**Kick-off: tracked seafloor crawler robot**

Our coastal research group needs a tracked crawler that drives off a beach or is lowered from a boat, works on sandy seabed, and picks up, carries and sets down instrument packages. Divers do this now, and their time and depth limits hold up the work. We build one a year.

**Work**
- Payload 91 kg, weighed in air. Packages are carried centred, 0.1 to 1.0 m wide, up to 0.4 m front to back, with 50 mm clear beneath.
- Raise the package's middle at least 0.9 m, within 20 s.
- Depth 100 m, in salt water and sand; air 0 to 40 °C.
- Travel at 0.4 m/s or more. Climb a 10° beach laden, and turn on the spot on the seabed.
- If power or the tether is lost, stay put laden on a 25° slope and keep the load up.
- Mean ground pressure below 5 kPa, laden, in air.
- The pilot needs a live view ahead.

**Fits and limits**
- At most 1,650 mm wide, 4,000 mm long in any working position and 1,800 mm high, for our trailer and store.
- At most 350 kg without payload.
- Use our existing tether: 122 m long, 14 mm diameter, thirteen 18 AWG cores, four signal cores and a screened pair. The surface console is a separate project. It can supply 1,680 W continuously, measured at the vehicle.
- The tether must be kept clear of the tracks, and its pull kept off the connectors.
- Track tension must be adjustable on the beach with hand tools.

**Cost and making**
Materials and bought parts should stay under $30,000. We are a small aluminium fabrication shop with one welder. There is no budget for moulds or dies.

# The design

## What sand, slope and depth ask

The planning mass is 270 kg. A rough estimate by assemblies reaches about 312 kg, so I use 312 kg for loads. Laden, that is 403 kg, or 4.0 kN.

- Holding on 25°: 3,953 N × sin 25° = 1,670 N.
- Climbing 10° with 15 % drag in sand (assumed): 690 + 580 = 1,270 N.
- Pressure at 100 m: about 1.0 MPa.
- Payload: 893 N. A narrow package can stand on one support.

## Choices that set the layout

| Question | Chosen | Alternative, and why it loses |
|---|---|---|
| Track | Roller chain with sawn cleats | A moulded rubber track needs a mould for one vehicle a year |
| Drive | One industrial motor per track, in a can we turn ourselves | Bought subsea drives work against the $30,000 aim |
| Motor voltage | 90 V | At 48 V, 585 W needs 12.2 A, and the tether's 5.1 ohm a pair loses 62 V; at 90 V, 6.5 A loses 33 V |
| Lift | Hinged arms with a three-tine fork | A sliding mast puts long guides in the sand; a parallel linkage keeps the load level but adds arms and pivots |
| Lift power | Two 6 kN actuators | One would need about 9.6 kN |

## Tracks that stay on in loose sand

Each track is 305 mm wide with 1,775 mm on the ground. Mean pressure is 3,953 N / (2 × 0.305 × 1.775 m²) = 3.7 kPa. The tracks stand 1,165 mm apart, which gives 1,470 mm over the cleats.

A stainless ANSI 60 chain carries 47 cleats at 114.3 mm. It runs over eight 40-tooth idlers and a 48-tooth drive sprocket. Elastic belts on either side give twelve road wheels a flat path. They have no plies, so they stretch with the chain and leave the pull to it. Two horns on each cleat straddle the sprockets and lead a drooping chain back onto the teeth.

The front axle slides 65 mm forward and 5 mm back. Threaded rods push it, and their nuts lie in windows of the bottom rails. The 115 mm gap between the first two tyres lets a spanner in from the side with the track on.

## Turning force from a dry motor

The motor gives 1.6 N m at 3,000 rpm. Through 90:1, with about 77 % efficiency, that is 110 N m at the sprocket. Speed is 33.3 rpm × 48 × 19.05 mm = 0.51 m/s.

- Climbing: 2 × 110 N m / 0.1456 m = 1,510 N, against 1,270 N.
- Turning on the seabed: laden weight in water is about 2.5 kN (estimate). With side friction of 0.5 and 15 % drag, each track needs about 660 N, or 97 N m.
- Holding: a spring-applied 2 N m brake gives 180 N m at each sprocket, so 2 × 180 N m / 0.1456 m = 2,470 N for the pair, 1.5 times the need. With 1.5 N m brakes it would be 1,850 N, only 1.1 times.

The 25 mm shaft sees 150 N m at the drive's peak; the slope itself asks 122 N m. With the brakes on, the tracks skid at 0.6 × 3,953 N / 2 × 0.1456 m = 173 N m (friction of 0.6 assumed), so I reckon with 180 N m. On the 21 mm left beside its keyway, shear is then 99 MPa; the chain's pull adds 1,240 N × 68 × 93 / 161 mm = 49 N m, or 54 MPa of bending. Together that is 180 MPa, and 316 yields at about 205 MPa. The coupling keys' flanks then see 14.4 kN / (24 × 3 mm) = 200 MPa, only 2 % under their yield, on an assumed friction (item 5). The gearbox is bought for 200 N m in an emergency stop. Dragging a brake round would take 180 / 0.77 = 234 N m, as the gearbox's friction adds to it, and would yield shaft and keys and overload the gearbox. A caught cleat could do that, so this stays open (item 5); until then the vehicle must not be winched with its brakes on. A ball bearing inboard and an acetal bush outboard straddle the sprocket, so chain pull stays off the face seal. Water that passes the seal drains to two leak probes. An aluminium collar leads the motor's heat to the can.

## Lifting at the end of a long arm

The package's middle lies 406 mm ahead of the carriage and up to 2.22 m from the hinge. Payload moment is 893 × 2.22 = 1,980 N m; the lift's own weight adds about 920 N m (estimate). At the top the actuators' lever is shortest, 295 mm, and the pair gives 2 × 6,000 × 0.295 = 3,540 N m. Their screws lock themselves. About the front idlers the payload's moment is at most 893 × 0.84 = 750 N m. That is under a third of the vehicle's own (estimate), so it doesn't tip forward on level ground. Nose down on a 25° slope with the load up, the payload's moment is 893 × (0.77 × cos 25° + 1.05 × sin 25°) = 1,020 N m. The vehicle's centre lies about 1.07 m behind the front idlers and 0.43 m up (estimate), so its own moment is 3,060 × (1.07 × cos 25° − 0.43 × sin 25°) = 2,410 N m, and it stays down there too.

The arms are 50.8 × 76.2 × 4.8 mm tube. At the actuator lugs they share about 2.1 kN m: 1,050 N m / 22,500 mm³ = 47 MPa each, and 6061-T6 yields at about 105 MPa beside welds. Two plate webs tie the actuators' beam to the hinge beam, so lift thrust closes within the chassis.

A tine is 114 × 8 mm. If one carries everything, the section through its front bolts sees 893 × 276 / 981 mm³ = 250 MPa. Mild steel would yield, so the tines are wear steel, good for over 1,000 MPa.

The tines stand 130 mm apart, middle to middle, with gaps of 16 mm. Every package so rests on at least three quarters of its width, up to 374 mm. With the outer tines 430 mm from the middle one, any package under 746 mm wide would balance on that one alone.

The fork tips back 27° at full height, because the arms have no levelling link, and a tall package could fall through the carriage. Three bars across its window leave gaps of 104 to 111 mm, which the camera sees through. Nose up on a 25° slope, the fork leans back 52°. If one bar then takes 893 × sin 52° = 704 N at its middle, it sees 704 × 725 / 4 / 1,366 mm³ = 93 MPa, against 240 MPa away from its welds.

## Keeping water out of the eyes and motors

The camera sits in 168.3 mm PVC pipe with an 11 mm wall. Taken as a long tube with a short-term modulus of 2.8 GPa, it buckles at about 2.2 MPa. The 25 mm acrylic window sees about 11 MPa over its 146 mm opening. The motor can's hoop stress is 1.0 × 139.7 / (2 × 5.85) = 12 MPa, where its wall is thinnest inside the seals. Frame tubes have holes or open ends, so they flood.

Two battery lamps of 1,000 lm stand on the carriage, well ahead of the camera, so that lit sand in the water dazzles it less. With a 60° beam each gives 1,190 cd, so 2 × 1,190 / 3² = 260 lx at 3 m in clear water; the camera needs about 1 lx (assumed). They last 2 h and take no core of the tether. But they tip back with the fork: at full height their beam reaches only 30 − 27 = 3° below level, and the seabed ahead stays dark.

## Pieces for a single build

| Pieces | Material | Process and what it asks |
|---|---|---|
| Frame, arms, carriage tubes | Aluminium 6061-T6 | Sawn and drilled, then TIG welded; straight stock sizes |
| Lugs, lifting eyes, webs, inner posts, saddles | Aluminium 6061-T6 | Laser-cut flat plate |
| Cans, caps, drive sprocket hubs | Aluminium 6061-T6, wet ones anodised | Turned; sealing diameters cut in one chucking where possible |
| Axles, shafts, pins | Stainless 316 | Turned; shaft seats ground |
| Sprockets; bushes and idler hubs | Acetal | Routed from plate; turned |
| Guide horns | HDPE | Routed from plate |
| Tines | Wear steel 450 HB | Laser-cut, painted |
| Housing | PVC pipe and rings | Turned, solvent-cemented |

Nothing we make needs a mould or die. Motors, gearboxes, actuators, chain, belts, wheels, seals, connectors, lamps and camera are bought. Fifteen zinc anodes protect the chassis, lift and chains.

## Thirteen cores and a 122 m pull

Motors take four cores, actuators four, brakes two, the camera board two and earth one. The signal cores carry two position signals and the leak and heat alarms; video has the screened pair. Continuous draw is 2 × 585 + 2 × 240 + 29 = 1,679 W. At the motors' 9 A peaks it is 2 × 810 + 480 + 29 = 2,129 W, or 1,649 W with the lift stopped.

A mesh grip bolted through the deck beam takes the tether's pull. A mast holds the tether above the tracks. The tie on it parts at 220 N: 220 × 194 mm / 573 mm³ = 74 MPa at the mast's socket.

## Building it, and getting back in

1. Weld the chassis, then cut the drive and bush seats in line, so weld pull doesn't misalign the shafts.
2. Weld the lift frame and use it as the jig for the chassis hinge lugs. Shims take up the rest.
3. Fit idlers and axles, then the drives, which are vacuum-tested on the bench.
4. Fit the wheels. Wrap each bench-built track round them, and close the chain link and belt lacings.
5. Fit the lift, actuators, carriage, tines and lamps, then the housing, mast and tether.

A motor's end cap has notches for levers, and the motor unplugs from it.

Four welded eyes take a four-legged sling, with the fork low, so no sling has to go round the tubes. The front two stand inside the arms, each on both front ties. Laden, the centre lies (312 × 1.07 − 91 × 0.78) / 403 = 0.65 m behind the front idlers, which is 0.40 m behind the front eyes and 1.33 m ahead of the rear ones. If two opposite eyes carry everything, the front one lifts 3,953 × 1.33 / 1.73 = 3,040 N. That bends the pair of ties by 3,040 × 0.247 × 0.747 / 0.994 = 564 N m, and 564 N m / 9,600 mm³ = 59 MPa. The welds' 105 MPa leave a factor of 1.8 for snatch on a boat's sling, which isn't worked out yet (item 2).

## Verdicts

| Target | Result |
|---|---|
| 91 kg payload | Strength met by calculation, load test to follow; a package can fall off the fork (item 1) |
| Raise 0.9 m in 20 s | Met: the tines rise 1.03 m in 15 s. Their tops go in 17 mm above the ground and meet the package at 50 mm, so it rises about 1.0 m |
| 100 m depth | To be tested under pressure, for as long as the longest dive, as PVC creeps |
| Salt water, sand; air 0 to 40 °C | Not shown: zinc life and wear are to be tested. Each can takes up 585 + 12 − 110 × 3.49 = 213 W at rated load, 12 W of it from the brake's coil; how long it can run in 40 °C air before the 110 °C switch trips must be worked out |
| 0.4 m/s | Met: 0.51 m/s at rated motor speed |
| 10° climb; turn on seabed | To be tested; drag and friction are assumed |
| Hold on 25°, load up | Missed: a package can fall off the fork there (item 1). Brakes hold 2,470 N against 1,670 N, the lift locks itself, and by calculation the vehicle doesn't tip nose down; tipping (item 2) and the cleats' grip on the slope are to be tested |
| Below 5 kPa | Met: 3.7 kPa |
| View ahead | Met with the fork low, by day and, by calculation, in clear dark water; murky water is to be tested. Missed when the raised fork or its load blocks the one camera, and in the dark with the fork up, as the lamps tip back with it (item 4) |
| 1,650 × 4,000 × 1,800 mm | Met: 1,470 × 3,621 × 1,620 mm, with the fork at its farthest reach |
| 350 kg | Met on the 312 kg estimate; to be weighed |
| Existing tether; 1,680 W | Met at rated load: all cores used; 1,679 W with tracks and lift, so almost no margin. Open at the motors' peaks (item 6) |
| Tether clear, connectors unloaded | Missed: the grip unloads the plug, but once the mast's tie parts, the tether can reach the tracks (item 3). To be tested in surf |
| Tension by hand tools | Met, with tracks on |
| $30,000 | Not costed; stock metal, own cans and industrial motors serve it, but a priced parts list must show it before release |

Trade-offs I accept:
- Turning on the spot laden on dry sand needs about 150 N m, the drives' peak, so the pilot should turn in wide arcs there.
- There are no track encoders; the pilot steers by camera.
- No core is spare.
- A package 1.0 m wide overhangs the tines by 313 mm on either side.

To do next. None of this is in the model that follows yet, and all of it holds up its release.
1. Nothing on the fork keeps a package from sliding or tipping off on a slope. Across a 25° slope, one 0.1 m wide tips once its middle stands more than 50 / tan 25° = 107 mm above the tines, so low stops alone won't hold it. Nose up at full height, the fork leans back 52°. Work out a clamp, or a levelling link with stops, to hold every package on a 25° slope.
2. Work out the snatch load from a boat and stiffen the front ties if they need it. Proof-load the lifting eyes for the laden vehicle, and tilt-test it down a 25° slope with the load raised; ballast the rear if it falls short.
3. Replace the mast's tie with a closed guide, on a mast that stands on the deck beam instead of the camera housing's clamp. Size it for the tether's pull in surf, which has to be measured.
4. Add a second camera that sees past the load. Its picture must share the screened pair; it will draw more than the 1 W left, so the console must slow the lift while driving. Fix battery lamps to the chassis too, to light the way with the fork up.
5. Make the drive shafts, couplings and keys of a stronger stainless steel, such as duplex 2205, and choose gearboxes that bear more than 234 N m in an emergency stop.
6. Have the console stop the lift while the motors draw their peaks.

design.py (build123d, millimetres) builds the pieces and their assembly, and ends with product, the parts list, where each made piece names the folder of its shop programs. Its other words: bodies: what moves as one, the first standing still; joins: how the copies of a body hold; joints: a tree, each at 0 in the pose drawn; stops: copies that meet at the end of a range; loops: pins that close a linkage; couples: gears, screws, belts and cables; rolls: how it runs on the floor; cables: drawn only; order: each copy with the way it comes from, and how far; show: about six seconds of the product at work; along: threaded on before the wire is fixed; carries: the load of its use; yearly: how many are made in a year; spec: the ratings, loads, sizes and flows of such a product; drives: what moves each axis; tools: tool points with their payload; tolerances: datums, sizes and fits that matter, by piece. Part 1 of 4:

FILE: design.py
"""Tracked seafloor crawler: two cleated tracks, a lift frame with a three-tine fork, and a camera housing.

x runs across the vehicle, y rearward from the carriage's face, z up. Right is -x.
"""
import math
from collections import namedtuple

from build123d import *


Tube = namedtuple("Tube", "w h wall length mitres holes", defaults=((0, 0), ()))  # along X, w along Y; no wall: flat bar
Hole = namedtuple("Hole", "x face d both reamed", defaults=(True, False))  # drilled from that face, through one wall or both
Round = namedtuple("Round", "outside bore grooves", defaults=((), ()))  # (radius, z) profiles; grooves: (root diameter, from, to)
UP = (Align.CENTER, Align.CENTER, Align.MIN)
DOWN = (Align.CENTER, Align.CENTER, Align.MAX)
SIDES = (-1, 1)


def polar(radius, degrees, centre=(0, 0)):
    return (centre[0] + radius * math.cos(math.radians(degrees)), centre[1] + radius * math.sin(math.radians(degrees)))


def circle(pitch_d, count, first=0):
    return [polar(pitch_d / 2, first + 360 * k / count) for k in range(count)]


def heading(a, b):
    return math.degrees(math.atan2(b[1] - a[1], b[0] - a[0]))


def stepped(start, *steps, edge=0.5, bore=False):
    """A turned profile from (diameter, end) steps, with a chamfer on each edge that stands out."""
    way, points, radii = -1 if bore else 1, [], [d / 2 for d, _ in steps]
    for k, (d, end) in enumerate(steps):
        r, rise = d / 2, [way * (radii[k] - radii[j]) if 0 <= j < len(steps) else 1e3 for j in (k - 1, k + 1)]
        a, b = (min(edge, v) for v in rise)
        points += [(r - way * a, start), (r, start + a)] if a > 0 else [(r, start)]
        points += [(r, end - b), (r - way * b, end)] if b > 0 else [(r, end)]
        start = end
    return [p for p, q in zip(points, [(-1, 0)] + points) if math.dist(p, q) > 1e-6]


# ---------------------------------------------------------------- stock
SQUARE, DEEP, NARROW, TIE = 50.8, 76.2, 25.4, 38.1  # inch tube sizes
THIN, THICK, HEAVY = 3.2, 4.8, 6.35  # tube walls
FLAT = 12.7  # carriage flat bar
HEAVY_PLATE, PLATE, LIGHT_PLATE = 12, 10, 6
DRAIN = 6  # every closed tube floods and drains
CLEAR = {3: 3.4, 4: 4.5, 5: 5.5, 6: 6.6, 8: 9, 10: 11, 12: 13.5}
CRUSH = {8: 16, 10: 18}  # a bolt that clamps across a tube passes a welded sleeve of this diameter
TOOL_BOLT, TOOL_HOLE, TOOL_BOLT_L = 9.525, 10.3, 82.55  # 3/8-16 UNC x 3-1/4

# ---------------------------------------------------------------- track
CHAIN_PITCH, ROLLER_D, CHAIN_INSIDE, CHAIN_OUTSIDE, CHAIN_HEIGHT = 19.05, 11.9, 12.7, 22, 16  # ANSI 60 roller chain
TAB_RISE, TAB_T, TAB_W, TAB_REACH, TAB_HOLE_Y = 11.9, 2.4, 16, 28, 19.05  # its K-1 attachments
LINKS_PER_CLEAT, CLEATS = 6, 47
CLEAT_PITCH = LINKS_PER_CLEAT * CHAIN_PITCH
CLEAT_L, CLEAT_W, CLEAT_H = 305, 50.8, 25.4
FIRST_CLEAT = 100  # along the chain, from where it meets the front idler
RIVET_D, RIVET_HOLE = 5, 5.2
CHAIN_ANODE, ANODE_CLEATS = (22, 2 * TAB_REACH, 12), range(3, CLEATS, 12)  # zinc bars on tabs of their own, halfway on from these cleats
# The belts have no plies: the chain alone takes the pull, and they stretch with it as it wears, by 40 N each for 1 percent
BELT_W, BELT_T, BELT_Y, BELT_BOLT_Y, BELT_BOLT_L = 100, 4.8, 88, 50, 40
BELT_INSIDE, BELT_PAD = 1.4, 32  # they lie on the chain's pitch line, and pads reach out to the cleats
BELT_GRIP = BELT_INSIDE + TAB_RISE
# Two horns on each cleat straddle the sprockets, and lead the teeth back into a chain that has drooped; sizes from the cleat's web and middle
HORN_T, HORN_H, HORN_THROAT, HORN_LAND, HORN_MOUTH, HORN_TIP, HORN_BACK = 15, 60, 7, (23, 30), 22, 6, 39
HORN_TOE, HORN_HEEL, HORN_BRIDGE, HORN_KNEE, HORN_R = (TAB_REACH + 0.3, 34), (70, 78), 14, 8, 3.5  # both feet stand on the cleat, the heel through the belt
IDLER_TEETH, DRIVE_TEETH, SPROCKET_T = 40, 48, 10
TOOTH_H, SEAT_R, SEAT_ANGLE, FLANK_R = 5, 6.15, 130, 100  # tooth gap to ISO 606 for chain 12A (ANSI 60)
SEAT_RISE = SEAT_R - ROLLER_D / 2  # the seat's centre over the pitch circle: the rollers lie on the root
TOOTH_CHAMFER, TOOTH_CHAMFER_ANGLE = 1.5, 30  # leads the teeth in between the chain's plates
IDLER_R, DRIVE_R = (CHAIN_PITCH / 2 / math.sin(math.pi / n) for n in (IDLER_TEETH, DRIVE_TEETH))
WHEEL_D, TYRE_W, RIM_D, WHEEL_HUB_L = 240, 44, 180, 50
AXLE_Z = CLEAT_H + BELT_GRIP + WHEEL_D / 2
FRONT_IDLER, WHEEL_STEP = (395, AXLE_Z), 355
ROAD = [(FRONT_IDLER[0] + WHEEL_STEP * k, AXLE_Z) for k in range(1, 6)]
TOP_Z = 385
UPPER_FRONT, UPPER_REAR, DRIVE = (712, 440), (1990, TOP_Z), (2597, 264)
WHEELED = [FRONT_IDLER, *ROAD]  # a wheel on either side of the sprocket bears on each belt
IDLERS = [*WHEELED, UPPER_REAR, UPPER_FRONT]

# ---------------------------------------------------------------- chassis
CHASSIS_HALF, TRUSS_GAP = 497, 120
TRACK_X = CHASSIS_HALF + NARROW + TRUSS_GAP / 2
TRUSS_OFF = (TRUSS_GAP + NARROW) / 2  # a truss's middle from its track's
OUTER_X = TRACK_X + TRUSS_GAP / 2 + NARROW
AXLE_HOLE, AXLE_D, LOCK_SCREW = 20, 19.8, 8
RAIL_FRONT, RAIL_REAR, KNEE = 305, 2465, (2080, TOP_Z)
TENSION_SLOT = (-65, 5)  # the front axle's travel: 122 of chain, more than the six links of one cleat
# A rod in each bottom rail pushes that axle. Its nuts lie in a window between the first two wheels, open to a spanner from the side
TAKE_UP_D, TAKE_UP_L, TAKE_UP_Y, TAKE_UP_WINDOW, TAKE_UP_CORNER = 10, 280, 572, (32, 40), 6
RAIL_TOP, RAIL_UNDER = AXLE_Z + SQUARE / 2, TOP_Z - SQUARE / 2
FRONT_SLOPE, REAR_SLOPE = heading(FRONT_IDLER, UPPER_FRONT), heading(KNEE, DRIVE)
STRUT_HORN, STRUT_SHORT = 40, 158  # the front strut past its axle; the rear strut short of the drive
STRUT_DRAIN = 20  # the bottom rail shuts the front strut's foot, so it drains sideways, just above the weld
DIAGONAL_FIRST, DIAGONAL_RUN, DIAGONAL_GAP, DIAGONALS = 800, 180, 44, 5
DIAGONAL_SLOPE = heading((0, RAIL_TOP), (DIAGONAL_RUN, RAIL_UNDER))
PIVOT = (1780, 525)
ACTUATOR_BEAM_Y, DECK_Y, REAR_BEAM_Y = 1638, 1945, 2380
TIE_Z = (352, 407)
DECK_TOP, DECK_L, DECK_POST_X = 600, 820, 330
BEARER_Y, BEARER_Z, RIB_X, U_BOLT_X = 76.85, -68, (150, 330), 185  # the motor support frame
WEB_X, WEB_GRIP = 250, 20  # the webs between the lift's beams
ARM_X = 335
HOIST_BORE, HOIST_R, HOIST_RISE, HOIST_X = 16, 22, 30, (250, 370)  # the lifting eyes, over the front ties and the rear beam
STOP_D, BUFFER_H = 38, 20
BOX_X, BOX_SIZE, BOX_BOLT_X = -90, (155, 80, 95), 92
TETHER_D = 14
GRIP_X, GRIP_TILT, GRIP_EYE_T, GRIP_OFF, GRIP_MESH = 170, 12, 6, 26, (80, 280)  # the tether's mesh grip


def on_front_strut(z):
    return (FRONT_IDLER[0] + (z - AXLE_Z) / math.tan(math.radians(FRONT_SLOPE)), z)


def on_rear_strut(from_drive):
    return polar(-from_drive, REAR_SLOPE, DRIVE)


def axle_holes(x, lock_face):
    return [Hole(x, "+Z", AXLE_HOLE), Hole(x, lock_face, CLEAR[LOCK_SCREW], False)]


def crush_sleeve(bolt, length, bore=None):
    """The chamfers take the weld, which is dressed flush."""
    return Round(stepped(-length / 2, (CRUSH[bolt] - 0.1, length / 2), edge=1.5), [((bore or CLEAR[bolt]) / 2, s * length / 2) for s in SIDES])


def drains(length, face="-Z"):
    return [Hole(x, face, DRAIN, False) for x in (40, length - 40)]


STRUT_FOOT = on_front_strut(RAIL_TOP)
FRONT_HOIST = (sum(on_front_strut(z)[0] for z in TIE_Z) / 2, TIE_Z[1] + TIE / 2 + HOIST_RISE)
REAR_HOIST = (REAR_BEAM_Y, RAIL_TOP + HOIST_RISE)
TOP_RAIL_Y = on_front_strut(TOP_Z)[0] + SQUARE / 2 / math.sin(math.radians(FRONT_SLOPE))
STRUT_AXLE = math.dist(STRUT_FOOT, UPPER_FRONT)
RAIL_BOLTS_Y, STRUT_BOLTS = (2360, 2440), (178, 238)  # the bearing plate's bolts
PLATE_BOLTS = [(y, AXLE_Z) for y in RAIL_BOLTS_Y] + [on_rear_strut(s) for s in STRUT_BOLTS]
DOWEL_D, DOWEL_L, RAIL_DOWEL_Y, STRUT_DOWEL = 6, 35, sum(RAIL_BOLTS_Y) / 2, sum(STRUT_BOLTS) / 2  # and its dowels
PLATE_DOWELS = [(RAIL_DOWEL_Y, AXLE_Z), on_rear_strut(STRUT_DOWEL)]
SPACERS = [((y, AXLE_Z), 0, "Bottom rail") for y in (TAKE_UP_Y, 1282, ACTUATOR_BEAM_Y, 1992)] + [((y, TOP_Z), 0, "Top rail") for y in (1100, PIVOT[0])] + [(on_rear_strut(330), REAR_SLOPE, "Rear strut")]

BOTTOM_RAIL = Tube(SQUARE, NARROW, THIN, RAIL_REAR - RAIL_FRONT, holes=[h for y, _ in ROAD for h in axle_holes(y - RAIL_FRONT, "-Y")]
                   + [Hole(y - RAIL_FRONT, "+Z", CRUSH[8]) for y in RAIL_BOLTS_Y] + [Hole(RAIL_DOWEL_Y - RAIL_FRONT, "+Z", DOWEL_D, reamed=True)])
TOP_RAIL = Tube(SQUARE, NARROW, THIN, KNEE[0] - TOP_RAIL_Y, (90 - FRONT_SLOPE, -REAR_SLOPE / 2), axle_holes(UPPER_REAR[0] - TOP_RAIL_Y, "+Y"))
FRONT_STRUT = Tube(SQUARE, NARROW, THIN, STRUT_AXLE + STRUT_HORN, (FRONT_SLOPE - 90, 0), axle_holes(STRUT_AXLE, "+Y") + [Hole(STRUT_DRAIN, "+Z", DRAIN)])
REAR_RUN = math.dist(KNEE, DRIVE)
REAR_STRUT = Tube(SQUARE, NARROW, THIN, REAR_RUN - STRUT_SHORT, (REAR_SLOPE / 2, 0), [Hole(REAR_RUN - s, "+Z", CRUSH[8]) for s in STRUT_BOLTS] + [Hole(REAR_RUN - STRUT_DOWEL, "+Z", DOWEL_D, reamed=True)])
RAIL_SLEEVE, TIE_SLEEVE, BEAM_SLEEVE, ARM_SLEEVE = crush_sleeve(8, NARROW), crush_sleeve(8, TIE), crush_sleeve(10, DEEP), crush_sleeve(10, SQUARE, TOOL_HOLE)
DIAGONAL = Tube(NARROW, NARROW, THIN, math.hypot(DIAGONAL_RUN, RAIL_UNDER - RAIL_TOP), (DIAGONAL_SLOPE - 90,) * 2, [Hole(60, "+Y", DRAIN)])
FRAME_POST = Tube(NARROW, NARROW, THIN, RAIL_UNDER - RAIL_TOP, holes=[Hole(40, "+Y", DRAIN)])
FRAME_SPACER = Tube(SQUARE, SQUARE, THIN, TRUSS_GAP, holes=[Hole(TRUSS_GAP / 2, "+Z", DRAIN)])
CROSS_BEAM = Tube(SQUARE, SQUARE, HEAVY, 2 * CHASSIS_HALF, holes=drains(2 * CHASSIS_HALF))
HINGE_BEAM = CROSS_BEAM._replace(holes=CROSS_BEAM.holes + [Hole(CHASSIS_HALF + BOX_X + s * BOX_BOLT_X, "+Z", CLEAR[6]) for s in SIDES])
FRONT_TIE = Tube(TIE, TIE, THIN, 2 * CHASSIS_HALF, holes=drains(2 * CHASSIS_HALF))
STOP_TIE = FRONT_TIE._replace(holes=FRONT_TIE.holes + [Hole(CHASSIS_HALF + s * ARM_X, "+Z", CRUSH[8]) for s in SIDES])
SUPPORT_HALF = CHASSIS_HALF - HEAVY_PLATE
REAR_BEAM = Tube(SQUARE, SQUARE, THICK, 2 * SUPPORT_HALF, holes=drains(2 * SUPPORT_HALF))
MOTOR_BEARER = Tube(TIE, TIE, THIN, 2 * SUPPORT_HALF, holes=drains(2 * SUPPORT_HALF) + [Hole(SUPPORT_HALF + s * U_BOLT_X, "+Z", CRUSH[8]) for s in SIDES])
DECK_POST = Tube(SQUARE, SQUARE, THIN, DECK_TOP - SQUARE - TOP_Z - SQUARE / 2, holes=[Hole(30, "-Y", DRAIN, False)])
DECK_BEAM = Tube(SQUARE, SQUARE, THICK, DECK_L, holes=[Hole(DECK_L / 2 + GRIP_X, "+Y", CRUSH[10])])
STOP_H = PIVOT[1] - DEEP / 2 - BUFFER_H - TIE_Z[1] - TIE / 2
STOP_POST = Round(stepped(0, (STOP_D, STOP_H)), [(4, 0), (4, STOP_H)])

# ---------------------------------------------------------------- running gear
ROAD_AXLE_HALF = TRUSS_GAP / 2 + NARROW + WHEEL_HUB_L + 2
WHEEL_OFF = ROAD_AXLE_HALF - 1 - WHEEL_HUB_L / 2
AXLE_SCREW, AXLE_THREAD = 10, 22
ROAD_AXLE = Round(stepped(-ROAD_AXLE_HALF, (AXLE_D, ROAD_AXLE_HALF), edge=1))
IDLER_AXLE = Round(stepped(-TRUSS_GAP / 2 - NARROW, (AXLE_D, TRUSS_GAP / 2 + NARROW), edge=1))
IDLER_BORE, HUB_END = 32, TRUSS_GAP / 2 - 1
IDLER_FLANGE_D, IDLER_FLANGE_END, IDLER_BOLTS, IDLER_BOLT_L = 96, SPROCKET_T / 2 + 10, circle(72, 4, 45), 45  # two flanged hubs are bolted through each idler
IDLER_HUB = Round(stepped(0.2, (IDLER_BORE - 0.1, SPROCKET_T / 2), (IDLER_FLANGE_D, IDLER_FLANGE_END), (32, HUB_END)), stepped(0.2, (AXLE_HOLE, HUB_END), bore=True))
WINDOWS, IDLER_WINDOW, DRIVE_WINDOW = 5, (158, 44), (174, 72)  # pitch circle and diameter: sand falls through

# ---------------------------------------------------------------- track drive; z runs outboard from the flange's seat on the drive plate
MOTOR_RPM, RATIO = 3000, 90
BESIDE_DRAIN = (255, 285)  # the two lowest screws of flange and bulkhead stand closer, so each goes on only with its drain down
DRIVE_PLATE_R, PILOT_D, FLANGE_D, FLANGE_T = 134, 144, 196, 12
FLANGE_HOLES = [polar(172 / 2, a) for a in (*(45 * k - 22.5 for k in range(6)), *BESIDE_DRAIN)]
FLANGE_SEAT_D, DRIVE_X = 200, SUPPORT_HALF + PLATE  # seat and pilot are cut after welding, in line with the bush's seat
PLATE_FRONT = 2330 - DRIVE[0]
ANODE_AT, ANODE_D, ANODE_T = (-170, -35), 60, 14
CAN_D, CAN_STOCK_WALL, CAN_INSIDE, CAN_BORE, CAN_MOUTH, CAN_L = 139.7, 9.525, 127, 128, 130, 410  # bored all through, so the seals' faces clean up
CAN_WALL = (CAN_D - CAN_INSIDE) / 2
SPIGOT_L, MOUTH_L, LAND_END, CAN_SCREW_Z, CAN_SCREWS = 40, 16, 45, 8, 4
CORD, GLAND_W, GLAND_ROOT, GLANDS = 3.5, 4.7, 122.4, (21, 30)  # O-ring glands, measured from the tube's end
CAN_START, CAN_END, BELL_END, BELL_FLOOR, BELL_D, BULKHEAD_D = -PLATE, -PLATE - CAN_L, -70, 2, 90, 124
BEARING_D, BEARING_BORE, BEARING_Z, BEARING_W = 52, 25, 12, 15  # 6205
ABUTMENT_D, ABUTMENT_END = 34, 30.5  # the shaft's collar: its face is flat to 32, and the 6205 asks for 31
SEAL_SEAT_D, SEAL_SEAT_L, SEAL_HEAD_D, SEAL_L = 45, 7, 49, 42.5  # mechanical face seal, EN 12756 KU030
SEAL_Z, SEAL_FACE, SEAL_BACKING, SHROUD_D, NOSE_D, NOSE_END = 32, 11, 36, 58, 76, 68  # its seat lies on a web; a shroud and the hub keep sand off it
# What passes the seal runs under the bearing onto a probe in the bell, and on through bulkhead and collar to a second one; the drains' radii
WEEP_Z, WEEP_D, WEEP_W, WEEP_R, NOTCH_R, GROOVE_R = SEAL_Z - 3.5, 44, 8, 31, 37, 59
SPROCKET_Z, BUSH_Z = TRACK_X - DRIVE_X, OUTER_X - DRIVE_X
HUB_START, HUB_FACE, HUB_STOP = SEAL_Z + SEAL_L, SPROCKET_Z - SPROCKET_T / 2, 128  # the hub lies between the shaft's shoulder and a circlip
HUB_FLANGE_T, HUB_SEAT, HUB_SCREWS, HUB_SET_Z = 12, 55, circle(80, 6, 30), 110
SHAFT_D, SHAFT_START, JOURNAL_Z, SHAFT_END = 30, -31, 169, 192
CLIP_ROOT, CLIP_GROOVE, CLIP_T = 23.9, 1.3, 1.2  # DIN 471, 25
OUTER_CLIPS = (HUB_STOP, 166)  # the second keeps the bush in
KEY_W, KEY_H, KEY_DEPTH, KEY_RISE = 8, 7, 4, 3.3  # DIN 6885
SHORT_KEY, LONG_KEY = 32, 45
SHAFT_KEYS = [(BEARING_BORE, -12, SHORT_KEY), (BEARING_BORE, 101, LONG_KEY)]  # seat diameter, middle, length
BULKHEAD_T, BULKHEAD_SCREWS, GEAR_SCREWS, GEAR_PILOT = 10, [polar(108 / 2, a) for a in (0, 90, 180, *BESIDE_DRAIN)], circle(75, 4, 45), 60
GEAR_FACE = BELL_END - BULKHEAD_T
GEAR_D, GEAR_L, MOTOR_D, MOTOR_L, MOTOR_FLANGE_T, MOTOR_SCREWS = 90, 120, 91, 155, 10, circle(106, 4, 45)
BRAKE_D, BRAKE_L, BRAKE_TORQUE = 65, 30, 2  # on the motor's tail: 180 N m at each sprocket holds the laden vehicle on 38 degrees
MOTOR_END = MOTOR_L + BRAKE_L
COLLAR_Z, COLLAR_L, COLLAR_GAP, COLLAR_SCREWS = -122, 100, 0.4, (25, 75)  # from the motor's face; bedded in heat paste, it leads the motor's heat out to the can
GEAR_SHAFT_L, GEAR_KEY_Z, COUPLING_Z = 47, -52, (BELL_END, 6)
SOCKET_THREAD, VENT_THREAD, CAP_SOCKET, CAP_VENT, CAP_T = (16, 1.5), (10, 1), (25, 0), (-25, 0), 16
PRY_X, PRY_W = CAN_MOUTH / 2 + 0.2, 4  # two notches in the end cap's rim take a lever each
BUSH_SEAT, BUSH_FLANGE, BUSH_PLAY = 35, 3, 0.3  # acetal closes by 0.15 when pressed and wet; a circlip or a lug keeps each bush in

SEAT_END = SEAL_Z + SEAL_SEAT_L + 2
SEAT_LEAD_IN = [(SEAL_SEAT_D / 2, SEAT_END - 2), (SEAL_SEAT_D / 2 + 2 * math.tan(math.radians(20)), SEAT_END), (SHROUD_D / 2, SEAT_END)]
NOSE_CAP = Round(
    stepped(BELL_END, (BULKHEAD_D, CAN_START - SPIGOT_L), (CAN_BORE - 0.1, CAN_START - MOUTH_L + 2), (CAN_MOUTH - 0.2, CAN_START), (PILOT_D - 0.1, 0), (FLANGE_D, FLANGE_T), (NOSE_D, NOSE_END), edge=1),
    stepped(BELL_END, (BELL_D, BELL_FLOOR), (BEARING_D, BEARING_Z + BEARING_W), (WEEP_D, WEEP_Z), (SEAL_BACKING, SEAL_Z), (SEAL_SEAT_D, SEAT_END), edge=0.8, bore=True)[:-2]
    + SEAT_LEAD_IN + stepped(SEAT_END, (SHROUD_D, NOSE_END), edge=0.8, bore=True)[2:],
    [(GLAND_ROOT, CAN_START - g - GLAND_W, CAN_START - g) for g in GLANDS] + [(55, BEARING_Z - 2.15, BEARING_Z)])  # DIN 472 groove
END_CAP = Round(
    stepped(-PLATE, (CAN_D, 0), (CAN_MOUTH - 0.2, MOUTH_L - 2), (CAN_BORE - 0.1, SPIGOT_L), edge=1),
    [(0, CAP_T - PLATE), (50, CAP_T - PLATE), (50, SPIGOT_L - 0.8), (50.8, SPIGOT_L)],
    [(GLAND_ROOT, g, g + GLAND_W) for g in GLANDS])
CAN_HALF = [(CAN_MOUTH / 2 + 0.5, 0), (CAN_MOUTH / 2, 0.5), (CAN_MOUTH / 2, MOUTH_L - 1), (CAN_BORE / 2, MOUTH_L + 2), (CAN_BORE / 2, LAND_END), (CAN_INSIDE / 2, LAND_END + 1)]
MOTOR_CAN = Round([(CAN_D / 2, 0), (CAN_D / 2, CAN_L)], CAN_HALF + [(r, CAN_L - z) for r, z in CAN_HALF[::-1]])
BULKHEAD = Round(stepped(0, (BULKHEAD_D, BULKHEAD_T), (BELL_D - 0.06, BULKHEAD_T + 3)), stepped(0, (GEAR_PILOT, BULKHEAD_T + 3), bore=True))
HEAT_COLLAR = Round(stepped(0, (CAN_INSIDE - 2 * COLLAR_GAP, COLLAR_L), edge=1), stepped(0, (MOTOR_D + 0.1, COLLAR_L), bore=True))
DRIVE_SHAFT = Round(
    stepped(SHAFT_START, (BEARING_BORE - 0.04, BEARING_Z - 2), (BEARING_BORE + 0.01, BEARING_Z + BEARING_W), (ABUTMENT_D, ABUTMENT_END), (SHAFT_D - 0.04, HUB_START),
            (BEARING_BORE - 0.04, JOURNAL_Z), (BEARING_BORE - BUSH_PLAY, SHAFT_END), edge=1),
    grooves=[(CLIP_ROOT, z, z + CLIP_GROOVE) for z in (BEARING_Z - CLIP_GROOVE, *OUTER_CLIPS)])
COUPLING = Round(stepped(COUPLING_Z[0], (45, COUPLING_Z[1])), stepped(COUPLING_Z[0], (BEARING_BORE, COUPLING_Z[1]), bore=True))
SPROCKET_HUB = Round(stepped(HUB_FACE - HUB_FLANGE_T, (100, HUB_FACE), (HUB_SEAT - 0.1, HUB_STOP)), stepped(HUB_FACE - HUB_FLANGE_T, (SEAL_HEAD_D + 5, HUB_START), (BEARING_BORE, HUB_STOP), bore=True))
SHAFT_BUSH = Round(stepped(-BUSH_FLANGE, (45, 0), (BUSH_SEAT + 0.08, 19)), stepped(-BUSH_FLANGE, (BEARING_BORE, 19), bore=True))
U_BOLT_D, U_BOLT_LEG, U_BOLT_THREAD = 8, 106, 30
CRADLE_R, LINER_T, LINER_ARC = CAN_D / 2 + 3, 4, 80  # the can lies in rubber, below and under its U-bolt, so the welded ribs don't force it
BAND_W, BAND_ARC = 20, 160

# ---------------------------------------------------------------- lift frame and fork, drawn level about the hinge
LIFT_POSE, LIFT_RANGE, PAYLOAD = 3, 26.9, 91  # the controller ends the range: below on the buffers, above 5 of stroke short of the actuators' limit switches
REACH, TAIL, LIFT_CROSS_Y = 1755, 70, -635
CARRIAGE_W, CARRIAGE_H = 1118, 622
CARRIAGE_TOP = DEEP / 2 + DEEP
CARRIAGE_FOOT = CARRIAGE_TOP - CARRIAGE_H
SHIM_T, SHIM_W = 2, 60  # the shims take up what the two weldments stray
POST_X = ARM_X + SQUARE / 2 + SHIM_T  # the inner posts' inner faces
RUNG_L = CARRIAGE_W / 2 - FLAT - POST_X - HEAVY_PLATE
FLAT_RUNG_Z, TUBE_RUNG_Z, BACKREST_Z = (178, 460), 334, (194, 311, 428)  # above the carriage's foot
CHEEK_L, CHEEK_FILLET, TOOL_BOLT_Y = 365, 40, (90, 340)  # each inner post runs back along its arm
TOOL_HOLES = [(y, -CARRIAGE_FOOT) for y in TOOL_BOLT_Y]
ANODE_PAD_D, ANODE_PAD_X = 40, 215  # the bushes insulate the lift, so it has anodes of its own
LAMP_X, LAMP_BOLT_X, LAMP_D, LAMP_L, LAMP_FOOT = 460, 28, 40, 120, 6  # on the carriage's top beam
TINE_X, TINE_W, TINE_L, TINE_T = 130, 114, 813, 8
TINES = (-TINE_X, 0, TINE_X)
BRACKET_L, BRACKET_BOLT_Y, TINE_BOLT_X = 190, 130, 26
BRACKET_TOE = 2  # the base is bevelled in line with the ribs, down to this edge
BRACKET_SLOPE = (DEEP - BRACKET_TOE) / BRACKET_L
BRACKET_RIBS = (-(TINE_W - LIGHT_PLATE) / 2, 0, (TINE_W - LIGHT_PLATE) / 2)
SLEEVE_D, SLEEVE_L, SLEEVE_BORE, HINGE_D = 38, 61, 25, 20
# The finished lift frame is the jig for the chassis' lugs. Shims, moved from side to side, take up 3 each way that the welds pull a hinge
HINGE_SHIMS, HINGE_SHIM_D, HINGE_SHIM_T = 3, 28, 1
LUG_GAP, LUG_R, LUG_W, LUG_GRIP = SLEEVE_L + 2 * (BUSH_FLANGE + HINGE_SHIMS * HINGE_SHIM_T) + 1, 32, 76, 30
LUG_RISE = PIVOT[1] - TOP_Z - SQUARE / 2
KEEPER_T, KEEPER_EDGE, KEEPER_HOLES = 4, -6, [(-14, -22), (14, -22)]
PIN_HALF = LUG_GAP / 2 + PLATE
EYE_W, EYE_RISE, EYE_PIN, EYE_BORE, EYE_GAP, ROD_EYE_Y = 20, 32, 12, 14, 22, -500  # actuators and their lugs
ACTUATOR_SHUT, ACTUATOR_STROKE, ACTUATOR_FORCE, ACTUATOR_STALL, ACTUATOR_SPEED = 430, 155, 6000, 8000, 10
CASE_L, PISTON_Z = ACTUATOR_SHUT - 65, ACTUATOR_SHUT - 290
CASE_EYE = (ACTUATOR_BEAM_Y, RAIL_TOP + EYE_RISE)
CLEVIS_L = EYE_GAP + 2 * LIGHT_PLATE + 0.5  # the lugs are welded on a spacer

LIFT_ARM = Tube(SQUARE, DEEP, THICK, REACH + TAIL, holes=[Hole(REACH, "+Y", SLEEVE_D)] + [Hole(y, "+Y", CRUSH[10]) for y in TOOL_BOLT_Y])
LIFT_CROSS = Tube(SQUARE, DEEP, THICK, 2 * ARM_X - SQUARE, holes=drains(2 * ARM_X - SQUARE))
TAIL_TUBE = Tube(SQUARE, SQUARE, THICK, 2 * ARM_X + SQUARE)
BEAM_L = CARRIAGE_W - 2 * FLAT
TOP_BEAM = Tube(SQUARE, DEEP, THICK, BEAM_L, holes=[Hole(BEAM_L / 2 + s * LAMP_X + t * LAMP_BOLT_X, "+Z", CLEAR[6]) for s in SIDES for t in SIDES] + drains(BEAM_L))
BOTTOM_BEAM = Tube(SQUARE, DEEP, THICK, BEAM_L, holes=[Hole(BEAM_L / 2 + x + s * TINE_BOLT_X, "+Z", CRUSH[10]) for x in TINES for s in SIDES] + drains(BEAM_L))
OUTER_POST = Tube(SQUARE, FLAT, 0, CARRIAGE_H)
FLAT_RUNG = Tube(SQUARE, FLAT, 0, RUNG_L)
BACKREST_BAR = Tube(NARROW, FLAT, 0, 2 * POST_X)
TUBE_RUNG = Tube(SQUARE, TIE, THICK, RUNG_L, holes=[Hole(RUNG_L / 2, "-Z", DRAIN, False)])
HINGE_SLEEVE = Round(stepped(-SLEEVE_L / 2, (SLEEVE_D - 0.1, SLEEVE_L / 2)), stepped(-SLEEVE_L / 2, (SLEEVE_BORE, SLEEVE_L / 2), bore=True))
HINGE_BUSH = Round(stepped(-BUSH_FLANGE, (36, 0), (SLEEVE_BORE + 0.08, 24)), stepped(-BUSH_FLANGE, (HINGE_D, 24), bore=True))
HINGE_PIN = Round(stepped(-PIN_HALF - 3, (HINGE_D - BUSH_PLAY, PIN_HALF + 12), edge=1))
CLEVIS_PIN = Round(stepped(-CLEVIS_L - 5, (EYE_PIN - 0.15, 0), (18, 3)), grooves=[(9, -CLEVIS_L - 1.15, -CLEVIS_L)])  # DIN 6799 groove


def rod_eye(lift):
    """Where the actuators' upper pins lie with the arms so many degrees above level."""
    drop = -DEEP / 2 - EYE_RISE
    return polar(math.hypot(ROD_EYE_Y, drop), heading((0, 0), (ROD_EYE_Y, drop)) - lift, PIVOT)


def actuator_length(lift):
    return math.dist(CASE_EYE, rod_eye(lift))


# ---------------------------------------------------------------- camera housing
HOUSING_Z, HOUSING_FRONT, HOUSING_REAR = 757, 1670, 2290  # the flanges' faces
PIPE_D, PIPE_WALL = 168.3, 11  # 6 inch schedule 80
PIPE_BORE = PIPE_D - 2 * PIPE_WALL
RING_D, RING_HOLES = 279.4, circle(241.3, 8, 22.5)  # ASME B16.5 6 inch class 150 outline and bolt circle
PIPE_FLANGE_T, SOCKET_FLOOR, SOCKET_DEPTH = 25, 20, 76
SOCKET_END = SOCKET_FLOOR + SOCKET_DEPTH
# Cement sockets with the depth and taper of ASTM D2467, 1 under its size: the pipe's ends are turned true, and wedge in them
SOCKET_MOUTH, SOCKET_BOTTOM, WEDGE = 167.8, 167, 0.06
FACE_RING, FACE_GLAND_DEPTH = 160, 2.7
WINDOW_D, WINDOW_T, APERTURE, WINDOW_RING_T, CUSHION_T, CUSHION_ROOM = 190, 25, 140, 40, 2, 1.6
LID_T = 16
LID_SOCKETS = {"tether": (-22, 40), "actuators": (22, 40), "right motor": (38, -4), "left motor": (-38, -4)}
TETHER_THREAD = (20, 1.5)
LID_THREADS = [(place, TETHER_THREAD if name == "tether" else SOCKET_THREAD) for name, place in LID_SOCKETS.items()]
LID_VENT, LID_EARTH, CAP_EARTH, LUG_T = (0, 0), (0, 60), (-20, 30), 0.8
SADDLE_Y, SADDLE_T, SADDLE_W, CLAMP_X, SPLIT = (1897, 2140), 20, 226, 100, 1
DECK_RAIL_X, DECK_RAIL_T, DECK_RAIL_OVER = 88, FLAT, 22
SADDLE_H = HOUSING_Z - DECK_TOP - DECK_RAIL_T
CAP_R, CAP_EAR, MAST_PAD = 102, 50, 100
STRAP_Z, STRAP_T = -45, 6.35
MAST_D, MAST_FOOT, MAST_TOP, TIE_HEIGHT = 18, HOUSING_Z + MAST_PAD, 1620, 1095
MAST_SLEEVE_D, MAST_SLEEVE_L, MAST_SLEEVE_Z = 21, 100, (1010, 1490)
MAST_SOCKET_D, MAST_SOCKET_L = 28, 44  # a screw draws the mast against its socket's wall
TRAY_L, TRAY_W, TRAY_T, TRAY_Z, TRAY_BEND, TRAY_FOOT, TRAY_RISE = 554, 80, 3, -33, 3, 25, 60  # the tray and all on it
TRAY_SCREWS = [(-25, -48), (25, -48)]
CAMERA_SCREWS, CAMERA_HOLE, GUIDE_T = [(a * 14, b * 14) for a in SIDES for b in SIDES], 10, 6
STRIP_X, STRIP_L, STRIP_WAYS = 180, 214, 18
STRIP_HOLES = [(STRIP_X + s * (STRIP_L / 2 - 6), 0) for s in SIDES]
BOARD_X, BOARD_SIZE, BOARD_T, STANDOFF_L, STANDOFF_D = 385, (90, 72), 1.6, 10, 4.2
BOARD_HOLES = [(a * (BOARD_SIZE[0] / 2 - 5), b * (BOARD_SIZE[1] / 2 - 5)) for a in SIDES for b in SIDES]
TERMINALS, TERMINAL_PITCH = {"supply": (-39, 18), "position": (-39, 6), "heat": (-39, -6), "alarm": (-39, -18), "camera": (39, 9), "probe": (39, -9)}, 5.08

DECK_RAIL = Tube(SQUARE, DECK_RAIL_T, 0, SADDLE_Y[1] - SADDLE_Y[0] + 2 * DECK_RAIL_OVER, holes=[Hole(y - SADDLE_Y[0] + DECK_RAIL_OVER, "+Z", CLEAR[8]) for y in SADDLE_Y])
SIDE_STRAP = Tube(NARROW, STRAP_T, 0, SADDLE_Y[1] - SADDLE_Y[0] + SADDLE_T, holes=[Hole(y - SADDLE_Y[0] + SADDLE_T / 2, "+Z", CLEAR[6]) for y in SADDLE_Y])
PIPE_L = HOUSING_REAR - HOUSING_FRONT - 2 * SOCKET_FLOOR
PIPE_END = [(SOCKET_BOTTOM / 2 + WEDGE / 2 - 1, 0), (SOCKET_BOTTOM / 2 + WEDGE / 2, 1), (SOCKET_MOUTH / 2 + WEDGE / 2, SOCKET_DEPTH), (PIPE_D / 2, SOCKET_DEPTH + 2)]
HOUSING_PIPE = Round(PIPE_END + [(r, PIPE_L - z) for r, z in PIPE_END[::-1]], [(PIPE_BORE / 2, 0), (PIPE_BORE / 2, PIPE_L)])
PIPE_FLANGE = Round(stepped(0, (RING_D, PIPE_FLANGE_T), (205, SOCKET_END), edge=1.5),
                    stepped(0, (PIPE_BORE, SOCKET_FLOOR), edge=1, bore=True) + [(SOCKET_BOTTOM / 2, SOCKET_FLOOR), (SOCKET_MOUTH / 2, SOCKET_END - 1), (SOCKET_MOUTH / 2 + 1, SOCKET_END)])
WINDOW_RING = Round(stepped(0, (RING_D, WINDOW_RING_T), edge=1.5), stepped(0, (WINDOW_D + 1.5, WINDOW_T + CUSHION_ROOM), (APERTURE, WINDOW_RING_T), edge=1, bore=True))
WINDOW = Round(stepped(0, (WINDOW_D, WINDOW_T), edge=1))
REAR_LID = Round(stepped(0, (RING_D, LID_T), edge=1.5))
MAST = Round(stepped(0, (MAST_D, MAST_TOP - MAST_FOOT)))
MAST_SOCKET = Round(stepped(0, (MAST_SOCKET_D, MAST_SOCKET_L)), stepped(0, (MAST_D + 0.2, MAST_SOCKET_L), bore=True))


# ---------------------------------------------------------------- the chain's path, in (y, z)
Wrap = namedtuple("Wrap", "centre radius start turn run")  # an arc from a heading, then a straight run; the sag has a negative radius


def wraps(sag):
    span = math.dist(UPPER_FRONT, UPPER_REAR)
    middle = [(a + b) / 2 for a, b in zip(UPPER_FRONT, UPPER_REAR)]
    above = polar(math.sqrt((sag + IDLER_R) ** 2 - span ** 2 / 4), heading(UPPER_FRONT, UPPER_REAR) + 90, middle)
    wheels = [(FRONT_IDLER, IDLER_R), (ROAD[-1], IDLER_R), (DRIVE, DRIVE_R), (UPPER_REAR, IDLER_R), (above, -sag), (UPPER_FRONT, IDLER_R)]
    runs = []
    for (p, r), (q, s) in zip(wheels, wheels[1:] + wheels[:1]):
        run = math.sqrt(max(math.dist(p, q) ** 2 - (s - r) ** 2, 0)) if r * s > 0 else 0
        runs.append((heading(p, q) - math.degrees(math.atan2(s - r, run)), run))
    return [Wrap(p, r, runs[k - 1][0], math.copysign(((runs[k][0] - runs[k - 1][0]) * math.copysign(1, r)) % 360, r), runs[k][1]) for k, (p, r) in enumerate(wheels)]


def hanging_chain():
    """The top run sags until the loop is as long as its links."""
    slack, taut = 1000, 50000
    for _ in range(50):
        sag = (slack + taut) / 2
        length = sum(w.radius * math.radians(w.turn) + w.run for w in wraps(sag))
        slack, taut = (sag, taut) if length > CLEATS * CLEAT_PITCH else (slack, sag)
    return wraps(sag)


LOOP = hanging_chain()


def on_chain(s):
    """The point and heading so far along the pitch line."""
    s %= CLEATS * CLEAT_PITCH
    for w in LOOP:
        arc = w.radius * math.radians(w.turn)
        way = w.start + w.turn * min(s / arc, 1)
        if s <= arc + w.run + 1e-6:
            return polar(max(s - arc, 0), way, polar(w.radius, way - 90, w.centre)), way
        s -= arc + w.run


def loop_face(outward):
    """All that lies inside a line so far outside the pitch line."""
    starts, edges = [polar(w.radius + outward, w.start - 90, w.centre) for w in LOOP], []
    for w, start, following in zip(LOOP, starts, starts[1:] + starts[:1]):
        middle, end = (polar(w.radius + outward, w.start + part * w.turn - 90, w.centre) for part in (0.5, 1))
        edges.append(Edge.make_three_point_arc(start, middle, end if w.run else following))
        edges += [Edge.make_line(end, following)] if w.run else []
    return Face(Wire(edges))


def cleat_seat(k):
    """On the tabs of cleat k: x along the chain, z outward."""
    point, way = on_chain(FIRST_CLEAT + k * CLEAT_PITCH)
    return Plane((*point, 0), x_dir=(*polar(1, way), 0), z_dir=(*polar(1, way - 90), 0)).location * Pos(0, 0, TAB_RISE)


SEATS = [cleat_seat(k) for k in range(CLEATS)]
ANODE_SEATS = [cleat_seat(k + 0.5) for k in ANODE_CLEATS]
ROLLERS = [on_chain(FIRST_CLEAT + (k + 0.5) * CHAIN_PITCH)[0] for k in range(CLEATS * LINKS_PER_CLEAT)]


def meshed(centre, radius):
    """The turn that lays a sprocket's first seat on a roller in the middle of its wrap."""
    middle = next((w.start + w.turn / 2 - 90 for w in LOOP if w.centre == centre), -90)
    return heading(centre, min(ROLLERS, key=lambda p: math.dist(p, polar(radius, middle, centre))))


# ================================================================ shared features
def drilled_from(tube, hole):
    """A hole's mouth, the way in and its depth."""
    way = -1 if hole.face[0] == "+" else 1
    size = tube.w if hole.face[1] == "Y" else tube.h
    mouth = (hole.x, -way * size / 2, 0) if hole.face[1] == "Y" else (hole.x, 0, -way * size / 2)
    return mouth, (0, way, 0) if hole.face[1] == "Y" else (0, 0, way), size if hole.both else tube.wall + 1


def sawn(tube):
    """A length of tube or flat bar, mitred and drilled."""
    first, last = (math.tan(math.radians(m)) * tube.w / 2 for m in tube.mitres)
    with BuildPart() as part:
        with BuildSketch():
            Polygon((-first, -tube.w / 2), (tube.length - last, -tube.w / 2), (tube.length + last, tube.w / 2), (first, tube.w / 2), align=None)
        extrude(amount=tube.h / 2, both=True)
        if tube.wall:
            with BuildSketch(Plane.YZ.offset(-tube.w)):
                Rectangle(tube.w - 2 * tube.wall, tube.h - 2 * tube.wall)
            extrude(amount=tube.length + 2 * tube.w, mode=Mode.SUBTRACT)
        for hole in tube.holes:
            mouth, way, depth = drilled_from(tube, hole)
            with Locations(Plane(mouth, z_dir=way)):
                Cylinder(hole.d / 2, depth, align=UP, mode=Mode.SUBTRACT)
    return part.part


def groove_depth(shape, root, z):
    """The radius of the face that a groove is cut into."""
    faces = [a[0] for line in (shape.outside, shape.bore) for a, b in zip(line, line[1:]) if a[1] <= z <= b[1]]
    return min(faces, key=lambda r: abs(r - root / 2))


def turned(shape):
    """A revolved profile with its grooves."""
    bore = list(shape.bore) or [(0, shape.outside[-1][1])]
    floor = [(0, shape.outside[0][1])] if bore[0][0] == 0 else []
    with BuildPart() as part:
        with BuildSketch(Plane.XZ):
            Polygon(*shape.outside, *bore[::-1], *floor, align=None)
            for root, start, end in shape.grooves:
                with Locations((root / 2, start)):
                    outer = groove_depth(shape, root, (start + end) / 2) > root / 2
                    Rectangle(6, end - start, align=(Align.MIN if outer else Align.MAX, Align.MIN), mode=Mode.SUBTRACT)
        revolve(axis=Axis.Z)
    return part.part


def holes(d, depth, mouths, way):
    """Plain or tapped holes, to be subtracted."""
    return [Solid.make_cylinder(d / 2, depth, Plane(mouth, z_dir=way)) for mouth in mouths]


def blind(thread, depth, mouths, way):
    """Blind tapped holes: the thread, and the core drill three pitches deeper."""
    pitch = PITCHES[thread]
    return holes(thread, depth, mouths, way) + holes(CORES[thread], depth + 3 * pitch, mouths, way)


def at_z(points, z):
    return [(x, y, z) for x, y in points]


PITCHES = {3: 0.5, 4: 0.7, 5: 0.8, 6: 1, 8: 1.25, 10: 1.5, 12: 1.75}
CORES = {3: 2.5, 4: 3.3, 5: 4.2, 6: 5, 8: 6.8, 10: 8.5, 12: 10.2}


def tooth_flank(radius, turn, hand):
    """One side of the gap at that angle: where it leaves the roller's seat, where it reaches the tip, and its centre."""
    seat, way = polar(radius + SEAT_RISE, turn), turn + hand * (180 - SEAT_ANGLE / 2)
    foot, centre = polar(SEAT_R, way, seat), polar(SEAT_R + FLANK_R, way, seat)
    tip, far = radius + TOOTH_H, math.hypot(*centre)
    swing = math.degrees(math.acos((far ** 2 + tip ** 2 - FLANK_R ** 2) / (2 * far * tip)))
    return foot, polar(tip, heading((0, 0), centre) - hand * swing), centre


def toothed(teeth, radius):
    """A roller chain sprocket's outline: round seats, flanks that run on from them, and a tip land."""
    step, edges = 360 / teeth, []
    for k in range(teeth):
        flanks = [tooth_flank(radius, step * k, hand) for hand in SIDES]
        edges.append(Edge.make_three_point_arc(flanks[0][0], polar(radius - ROLLER_D / 2, step * k), flanks[1][0]))
        for foot, tip, centre in flanks:
            edges.append(Edge.make_three_point_arc(foot, polar(FLANK_R, heading(centre, [(a + b) / 2 for a, b in zip(foot, tip)]), centre), tip))
        edges.append(Edge.make_line(flanks[1][1], tooth_flank(radius, step * (k + 1), -1)[1]))
    return Face(Wire(edges))


# ================================================================ chassis
def make_bottom_rail():
    with BuildPart() as rail:
        add(sawn(BOTTOM_RAIL))
        with BuildSketch():
            with Locations((FRONT_IDLER[0] - RAIL_FRONT + sum(TENSION_SLOT) / 2, 0)):
                SlotCenterToCenter(TENSION_SLOT[1] - TENSION_SLOT[0], AXLE_HOLE)
            with Locations((TAKE_UP_Y - RAIL_FRONT, 0)):
                RectangleRounded(*TAKE_UP_WINDOW, TAKE_UP_CORNER)
        extrude(amount=NARROW, both=True, mode=Mode.SUBTRACT)
    return rail.part


def make_top_rail():
    return sawn(TOP_RAIL)


def make_front_strut():
    return sawn(FRONT_STRUT)


def make_rear_strut():
    return sawn(REAR_STRUT)


def make_rail_sleeve():
    return turned(RAIL_SLEEVE)


def make_tie_sleeve():
    return turned(TIE_SLEEVE)


def make_beam_sleeve():
    return turned(BEAM_SLEEVE)


def make_arm_sleeve():
    return turned(ARM_SLEEVE)


def make_diagonal():
    return sawn(DIAGONAL)


def make_frame_post():
    return sawn(FRAME_POST)


def make_frame_spacer():
    return sawn(FRAME_SPACER)


def make_cross_beam():
    return sawn(CROSS_BEAM)


def make_hinge_beam():
    return sawn(HINGE_BEAM)


def make_front_tie():
    return sawn(FRONT_TIE)


def make_stop_tie():
    return sawn(STOP_TIE)


def make_rear_beam():
    return sawn(REAR_BEAM)


def make_motor_bearer():
    return sawn(MOTOR_BEARER)


def make_deck_post():
    return sawn(DECK_POST)


def make_deck_beam():
    return sawn(DECK_BEAM)


def make_deck_rail():
    return sawn(DECK_RAIL)


def make_take_up_stop():
    """Bears on the rear edges of the rail's window."""
    with BuildPart() as stop:
        with BuildSketch():
            Rectangle(NARROW, TAKE_UP_WINDOW[1] - 2 * TAKE_UP_CORNER)
            Circle(CLEAR[TAKE_UP_D] / 2, mode=Mode.SUBTRACT)
        extrude(amount=LIGHT_PLATE)
    return stop.part


def end_plate_outline(radius):
    """Round about the drive shaft, and forward over the ends of the bottom rail and the rear strut."""
    low, high = (PLATE_FRONT, AXLE_Z - DRIVE[1] - SQUARE / 2), (PLATE_FRONT, 78)
    heel = (RAIL_REAR - DRIVE[0], low[1])
    under, over = (polar(radius, heading((0, 0), p) + s * math.degrees(math.acos(radius / math.hypot(*p)))) for p, s in ((heel, 1), (high, -1)))
    corners = [over, high, low, heel, under]
    return Face(Wire([*(Edge.make_line(a, b) for a, b in zip(corners, corners[1:])), Edge.make_three_point_arc(under, (radius, 0), over)]))


def make_drive_plate():
    with BuildPart() as plate:
        with BuildSketch():
            add(end_plate_outline(DRIVE_PLATE_R))
            Circle(PILOT_D / 2, mode=Mode.SUBTRACT)
        extrude(amount=HEAVY_PLATE)
        with BuildSketch(Plane.XY.offset(PLATE)):
            Circle(FLANGE_SEAT_D / 2)
        extrude(amount=HEAVY_PLATE - PLATE, mode=Mode.SUBTRACT)
        add(holes(6, HEAVY_PLATE, at_z(FLANGE_HOLES + [ANODE_AT], 0), (0, 0, 1)), mode=Mode.SUBTRACT)
    return plate.part


def make_other_drive_plate():
    return mirror(make_drive_plate(), Plane.XY.offset(HEAVY_PLATE / 2))


def about_drive(points):
    return [(y - DRIVE[0], z - DRIVE[1]) for y, z in points]


def make_bearing_plate():
    with BuildPart() as plate:
        with BuildSketch():
            add(end_plate_outline(45))
            Circle(BUSH_SEAT / 2, mode=Mode.SUBTRACT)
            with Locations(*about_drive(PLATE_BOLTS)):
                Circle(CLEAR[8] / 2, mode=Mode.SUBTRACT)
            with Locations(*about_drive(PLATE_DOWELS)):
                Circle(DOWEL_D / 2, mode=Mode.SUBTRACT)
            with Locations((-85, -30)):
                Circle(28, mode=Mode.SUBTRACT)
        extrude(amount=PLATE)
        add(holes(6, PLATE, [(*ANODE_AT, 0)], (0, 0, 1)), mode=Mode.SUBTRACT)
    return plate.part


def make_support_rib():
    """Ties the motor bearers to the rear beam, and cradles the motor can."""
    front, beam = REAR_BEAM_Y + SQUARE / 2 - DRIVE[0], AXLE_Z - DRIVE[1]
    top, back = BEARER_Z + TIE / 2, BEARER_Y + TIE / 2
    with BuildPart() as rib:
        with BuildSketch():
            Polygon((front, beam - 20), (back, BEARER_Z - 45), (back, top), (-back, top), (front, beam + 20), align=None)
            with Locations((-BEARER_Y, BEARER_Z), (BEARER_Y, BEARER_Z)):
                Rectangle(TIE, TIE, mode=Mode.SUBTRACT)
            Circle(CRADLE_R, mode=Mode.SUBTRACT)
        extrude(amount=LIGHT_PLATE)  # 6
    return rib.part


def make_lift_web():
    """Ties the actuators' beam to the hinge beam and the beam behind it, so that the lift's thrust doesn't bend the rails."""
    front, back, foot, top = ACTUATOR_BEAM_Y - WEB_GRIP, DECK_Y + WEB_GRIP, AXLE_Z - WEB_GRIP, TOP_Z + WEB_GRIP
    with BuildPart() as web:
        with BuildSketch():
            Polygon((front, foot), (ACTUATOR_BEAM_Y + 3 * WEB_GRIP, foot), (back, RAIL_UNDER), (back, top), (PIVOT[0] - SQUARE / 2 - WEB_GRIP, top), (front, RAIL_TOP), align=None)
            with Locations((ACTUATOR_BEAM_Y, AXLE_Z), (PIVOT[0], TOP_Z), (DECK_Y, TOP_Z)):
                Rectangle(SQUARE, SQUARE, mode=Mode.SUBTRACT)
        extrude(amount=PLATE)
    return web.part

def make_hinge_lug():
    with BuildPart() as lug:
        with BuildSketch():
            Circle(LUG_R)
            Polygon((LUG_R, 0), (-LUG_R, 0), (-LUG_W / 2, -LUG_RISE), (-LUG_W / 2, -LUG_RISE - LUG_GRIP), (LUG_W / 2, -LUG_RISE - LUG_GRIP), (LUG_W / 2, -LUG_RISE), align=None)
            with Locations((0, -LUG_RISE - SQUARE / 2)):
                Rectangle(SQUARE, SQUARE, mode=Mode.SUBTRACT)
            Circle(HINGE_D / 2, mode=Mode.SUBTRACT)
        extrude(amount=PLATE)
        add(holes(6, PLATE, at_z(KEEPER_HOLES, 0), (0, 0, 1)), mode=Mode.SUBTRACT)
    return lug.part


def make_actuator_lug():
    with BuildPart() as lug:
        with BuildSketch():
            Circle(18)
            Polygon((18, 0), (-18, 0), (-21, -EYE_RISE), (21, -EYE_RISE), align=None)
            Circle(EYE_PIN / 2, mode=Mode.SUBTRACT)
        extrude(amount=LIGHT_PLATE)
    return lug.part


def make_front_lifting_eye():
    """Stands on both front ties, so that they share its pull."""
    (front, low), (rear, high) = [(y - FRONT_HOIST[0], z - FRONT_HOIST[1]) for y, z in map(on_front_strut, TIE_Z)]
    half = TIE / 2
    with BuildPart() as eye:
        with BuildSketch():
            Circle(HOIST_R)
            Polygon((HOIST_R, 0), (-HOIST_R, 0), (front - half, low + half), (front + half, low + half), (front + half, low), (rear - half, low), (rear - half, high + half), (rear + half, high + half), align=None)
            Circle(HOIST_BORE / 2, mode=Mode.SUBTRACT)
        extrude(amount=HEAVY_PLATE)
    return eye.part


def make_rear_lifting_eye():
    with BuildPart() as eye:
        with BuildSketch():
            Circle(HOIST_R)
            Polygon((HOIST_R, 0), (-HOIST_R, 0), (-SQUARE / 2, -HOIST_RISE), (SQUARE / 2, -HOIST_RISE), align=None)
            Circle(HOIST_BORE / 2, mode=Mode.SUBTRACT)
        extrude(amount=HEAVY_PLATE)
    return eye.part


def make_stop_post():
    return turned(STOP_POST)


# ================================================================ tracks and running gear
CLEAT_HOLES = [(RIVET_HOLE, s * TAB_HOLE_Y) for s in SIDES] + [(CLEAR[6], s * BELT_BOLT_Y) for s in SIDES]


def make_cleat():
    with BuildPart() as cleat:
        with BuildSketch(Plane.YZ):
            Rectangle(CLEAT_W, CLEAT_H, align=(Align.CENTER, Align.MIN))
            with Locations((0, THIN)):
                Rectangle(CLEAT_W - 2 * THIN, CLEAT_H, align=(Align.CENTER, Align.MIN), mode=Mode.SUBTRACT)
        extrude(amount=CLEAT_L / 2, both=True)
        for d, x in CLEAT_HOLES:
            add(holes(d, THIN, [(x, 0, 0)], (0, 0, 1)), mode=Mode.SUBTRACT)
    return cleat.part


HORN_SEAT = BELT_GRIP + HORN_BRIDGE


def make_guide_horn():
    """X runs along the cleat from its middle, Y inward from its web."""
    (toe, instep), (arch, heel), (under, over) = HORN_TOE, HORN_HEEL, HORN_LAND
    corners = [(toe, 0), (instep, 0), (instep, BELT_GRIP), (arch, BELT_GRIP), (arch, 0), (heel, 0), (heel, HORN_SEAT - HORN_KNEE), (BELT_BOLT_Y + HORN_KNEE, HORN_SEAT), (HORN_BACK, HORN_SEAT),
               (HORN_MOUTH + HORN_TIP, HORN_H), (HORN_MOUTH, HORN_H), (HORN_THROAT, over), (HORN_THROAT, under), (HORN_THROAT + HORN_KNEE, under), (toe, HORN_KNEE)]
    hollow = [b for a, b, c in zip(corners, corners[1:], corners[2:] + corners[:1]) if (heading(b, c) - heading(a, b)) % 360 > 180]
    with BuildPart() as horn:
        with BuildSketch() as outline:
            Polygon(*corners, align=None)
            fillet([v for v in outline.vertices() if any(math.dist((v.X, v.Y), c) < 0.01 for c in hollow)], HORN_R)
        extrude(amount=HORN_T / 2, both=True)
        add(holes(CLEAR[6], HORN_BRIDGE, [(BELT_BOLT_Y, HORN_SEAT, 0)], (0, -1, 0)), mode=Mode.SUBTRACT)
    return horn.part


def sprocket(teeth, radius, bore, window):
    with BuildPart() as wheel:
        with BuildSketch():
            add(toothed(teeth, radius))
            Circle(bore / 2, mode=Mode.SUBTRACT)
            with PolarLocations(window[0] / 2, WINDOWS):
                Circle(window[1] / 2, mode=Mode.SUBTRACT)
        extrude(amount=SPROCKET_T / 2, both=True)
        with BuildSketch(Plane.XZ):
            inner = radius + TOOTH_H - TOOTH_CHAMFER / math.tan(math.radians(TOOTH_CHAMFER_ANGLE))
            foot = polar(4 * TOOTH_CHAMFER, -TOOTH_CHAMFER_ANGLE, (inner, SPROCKET_T / 2))
            Polygon((inner, SPROCKET_T / 2), foot, (foot[0], SPROCKET_T / 2), align=None)
            mirror(about=Plane.XZ)
        revolve(axis=Axis.Z, mode=Mode.SUBTRACT)
    return wheel.part


def make_idler_sprocket():
    with BuildPart() as wheel:
        add(sprocket(IDLER_TEETH, IDLER_R, IDLER_BORE, IDLER_WINDOW))
        add(holes(CLEAR[6], SPROCKET_T, at_z(IDLER_BOLTS, -SPROCKET_T / 2), (0, 0, 1)), mode=Mode.SUBTRACT)
    return wheel.part


def make_drive_sprocket():
    with BuildPart() as wheel:
        add(sprocket(DRIVE_TEETH, DRIVE_R, HUB_SEAT, DRIVE_WINDOW))
        add(holes(CLEAR[6], SPROCKET_T, at_z(HUB_SCREWS, -SPROCKET_T / 2), (0, 0, 1)), mode=Mode.SUBTRACT)
    return wheel.part
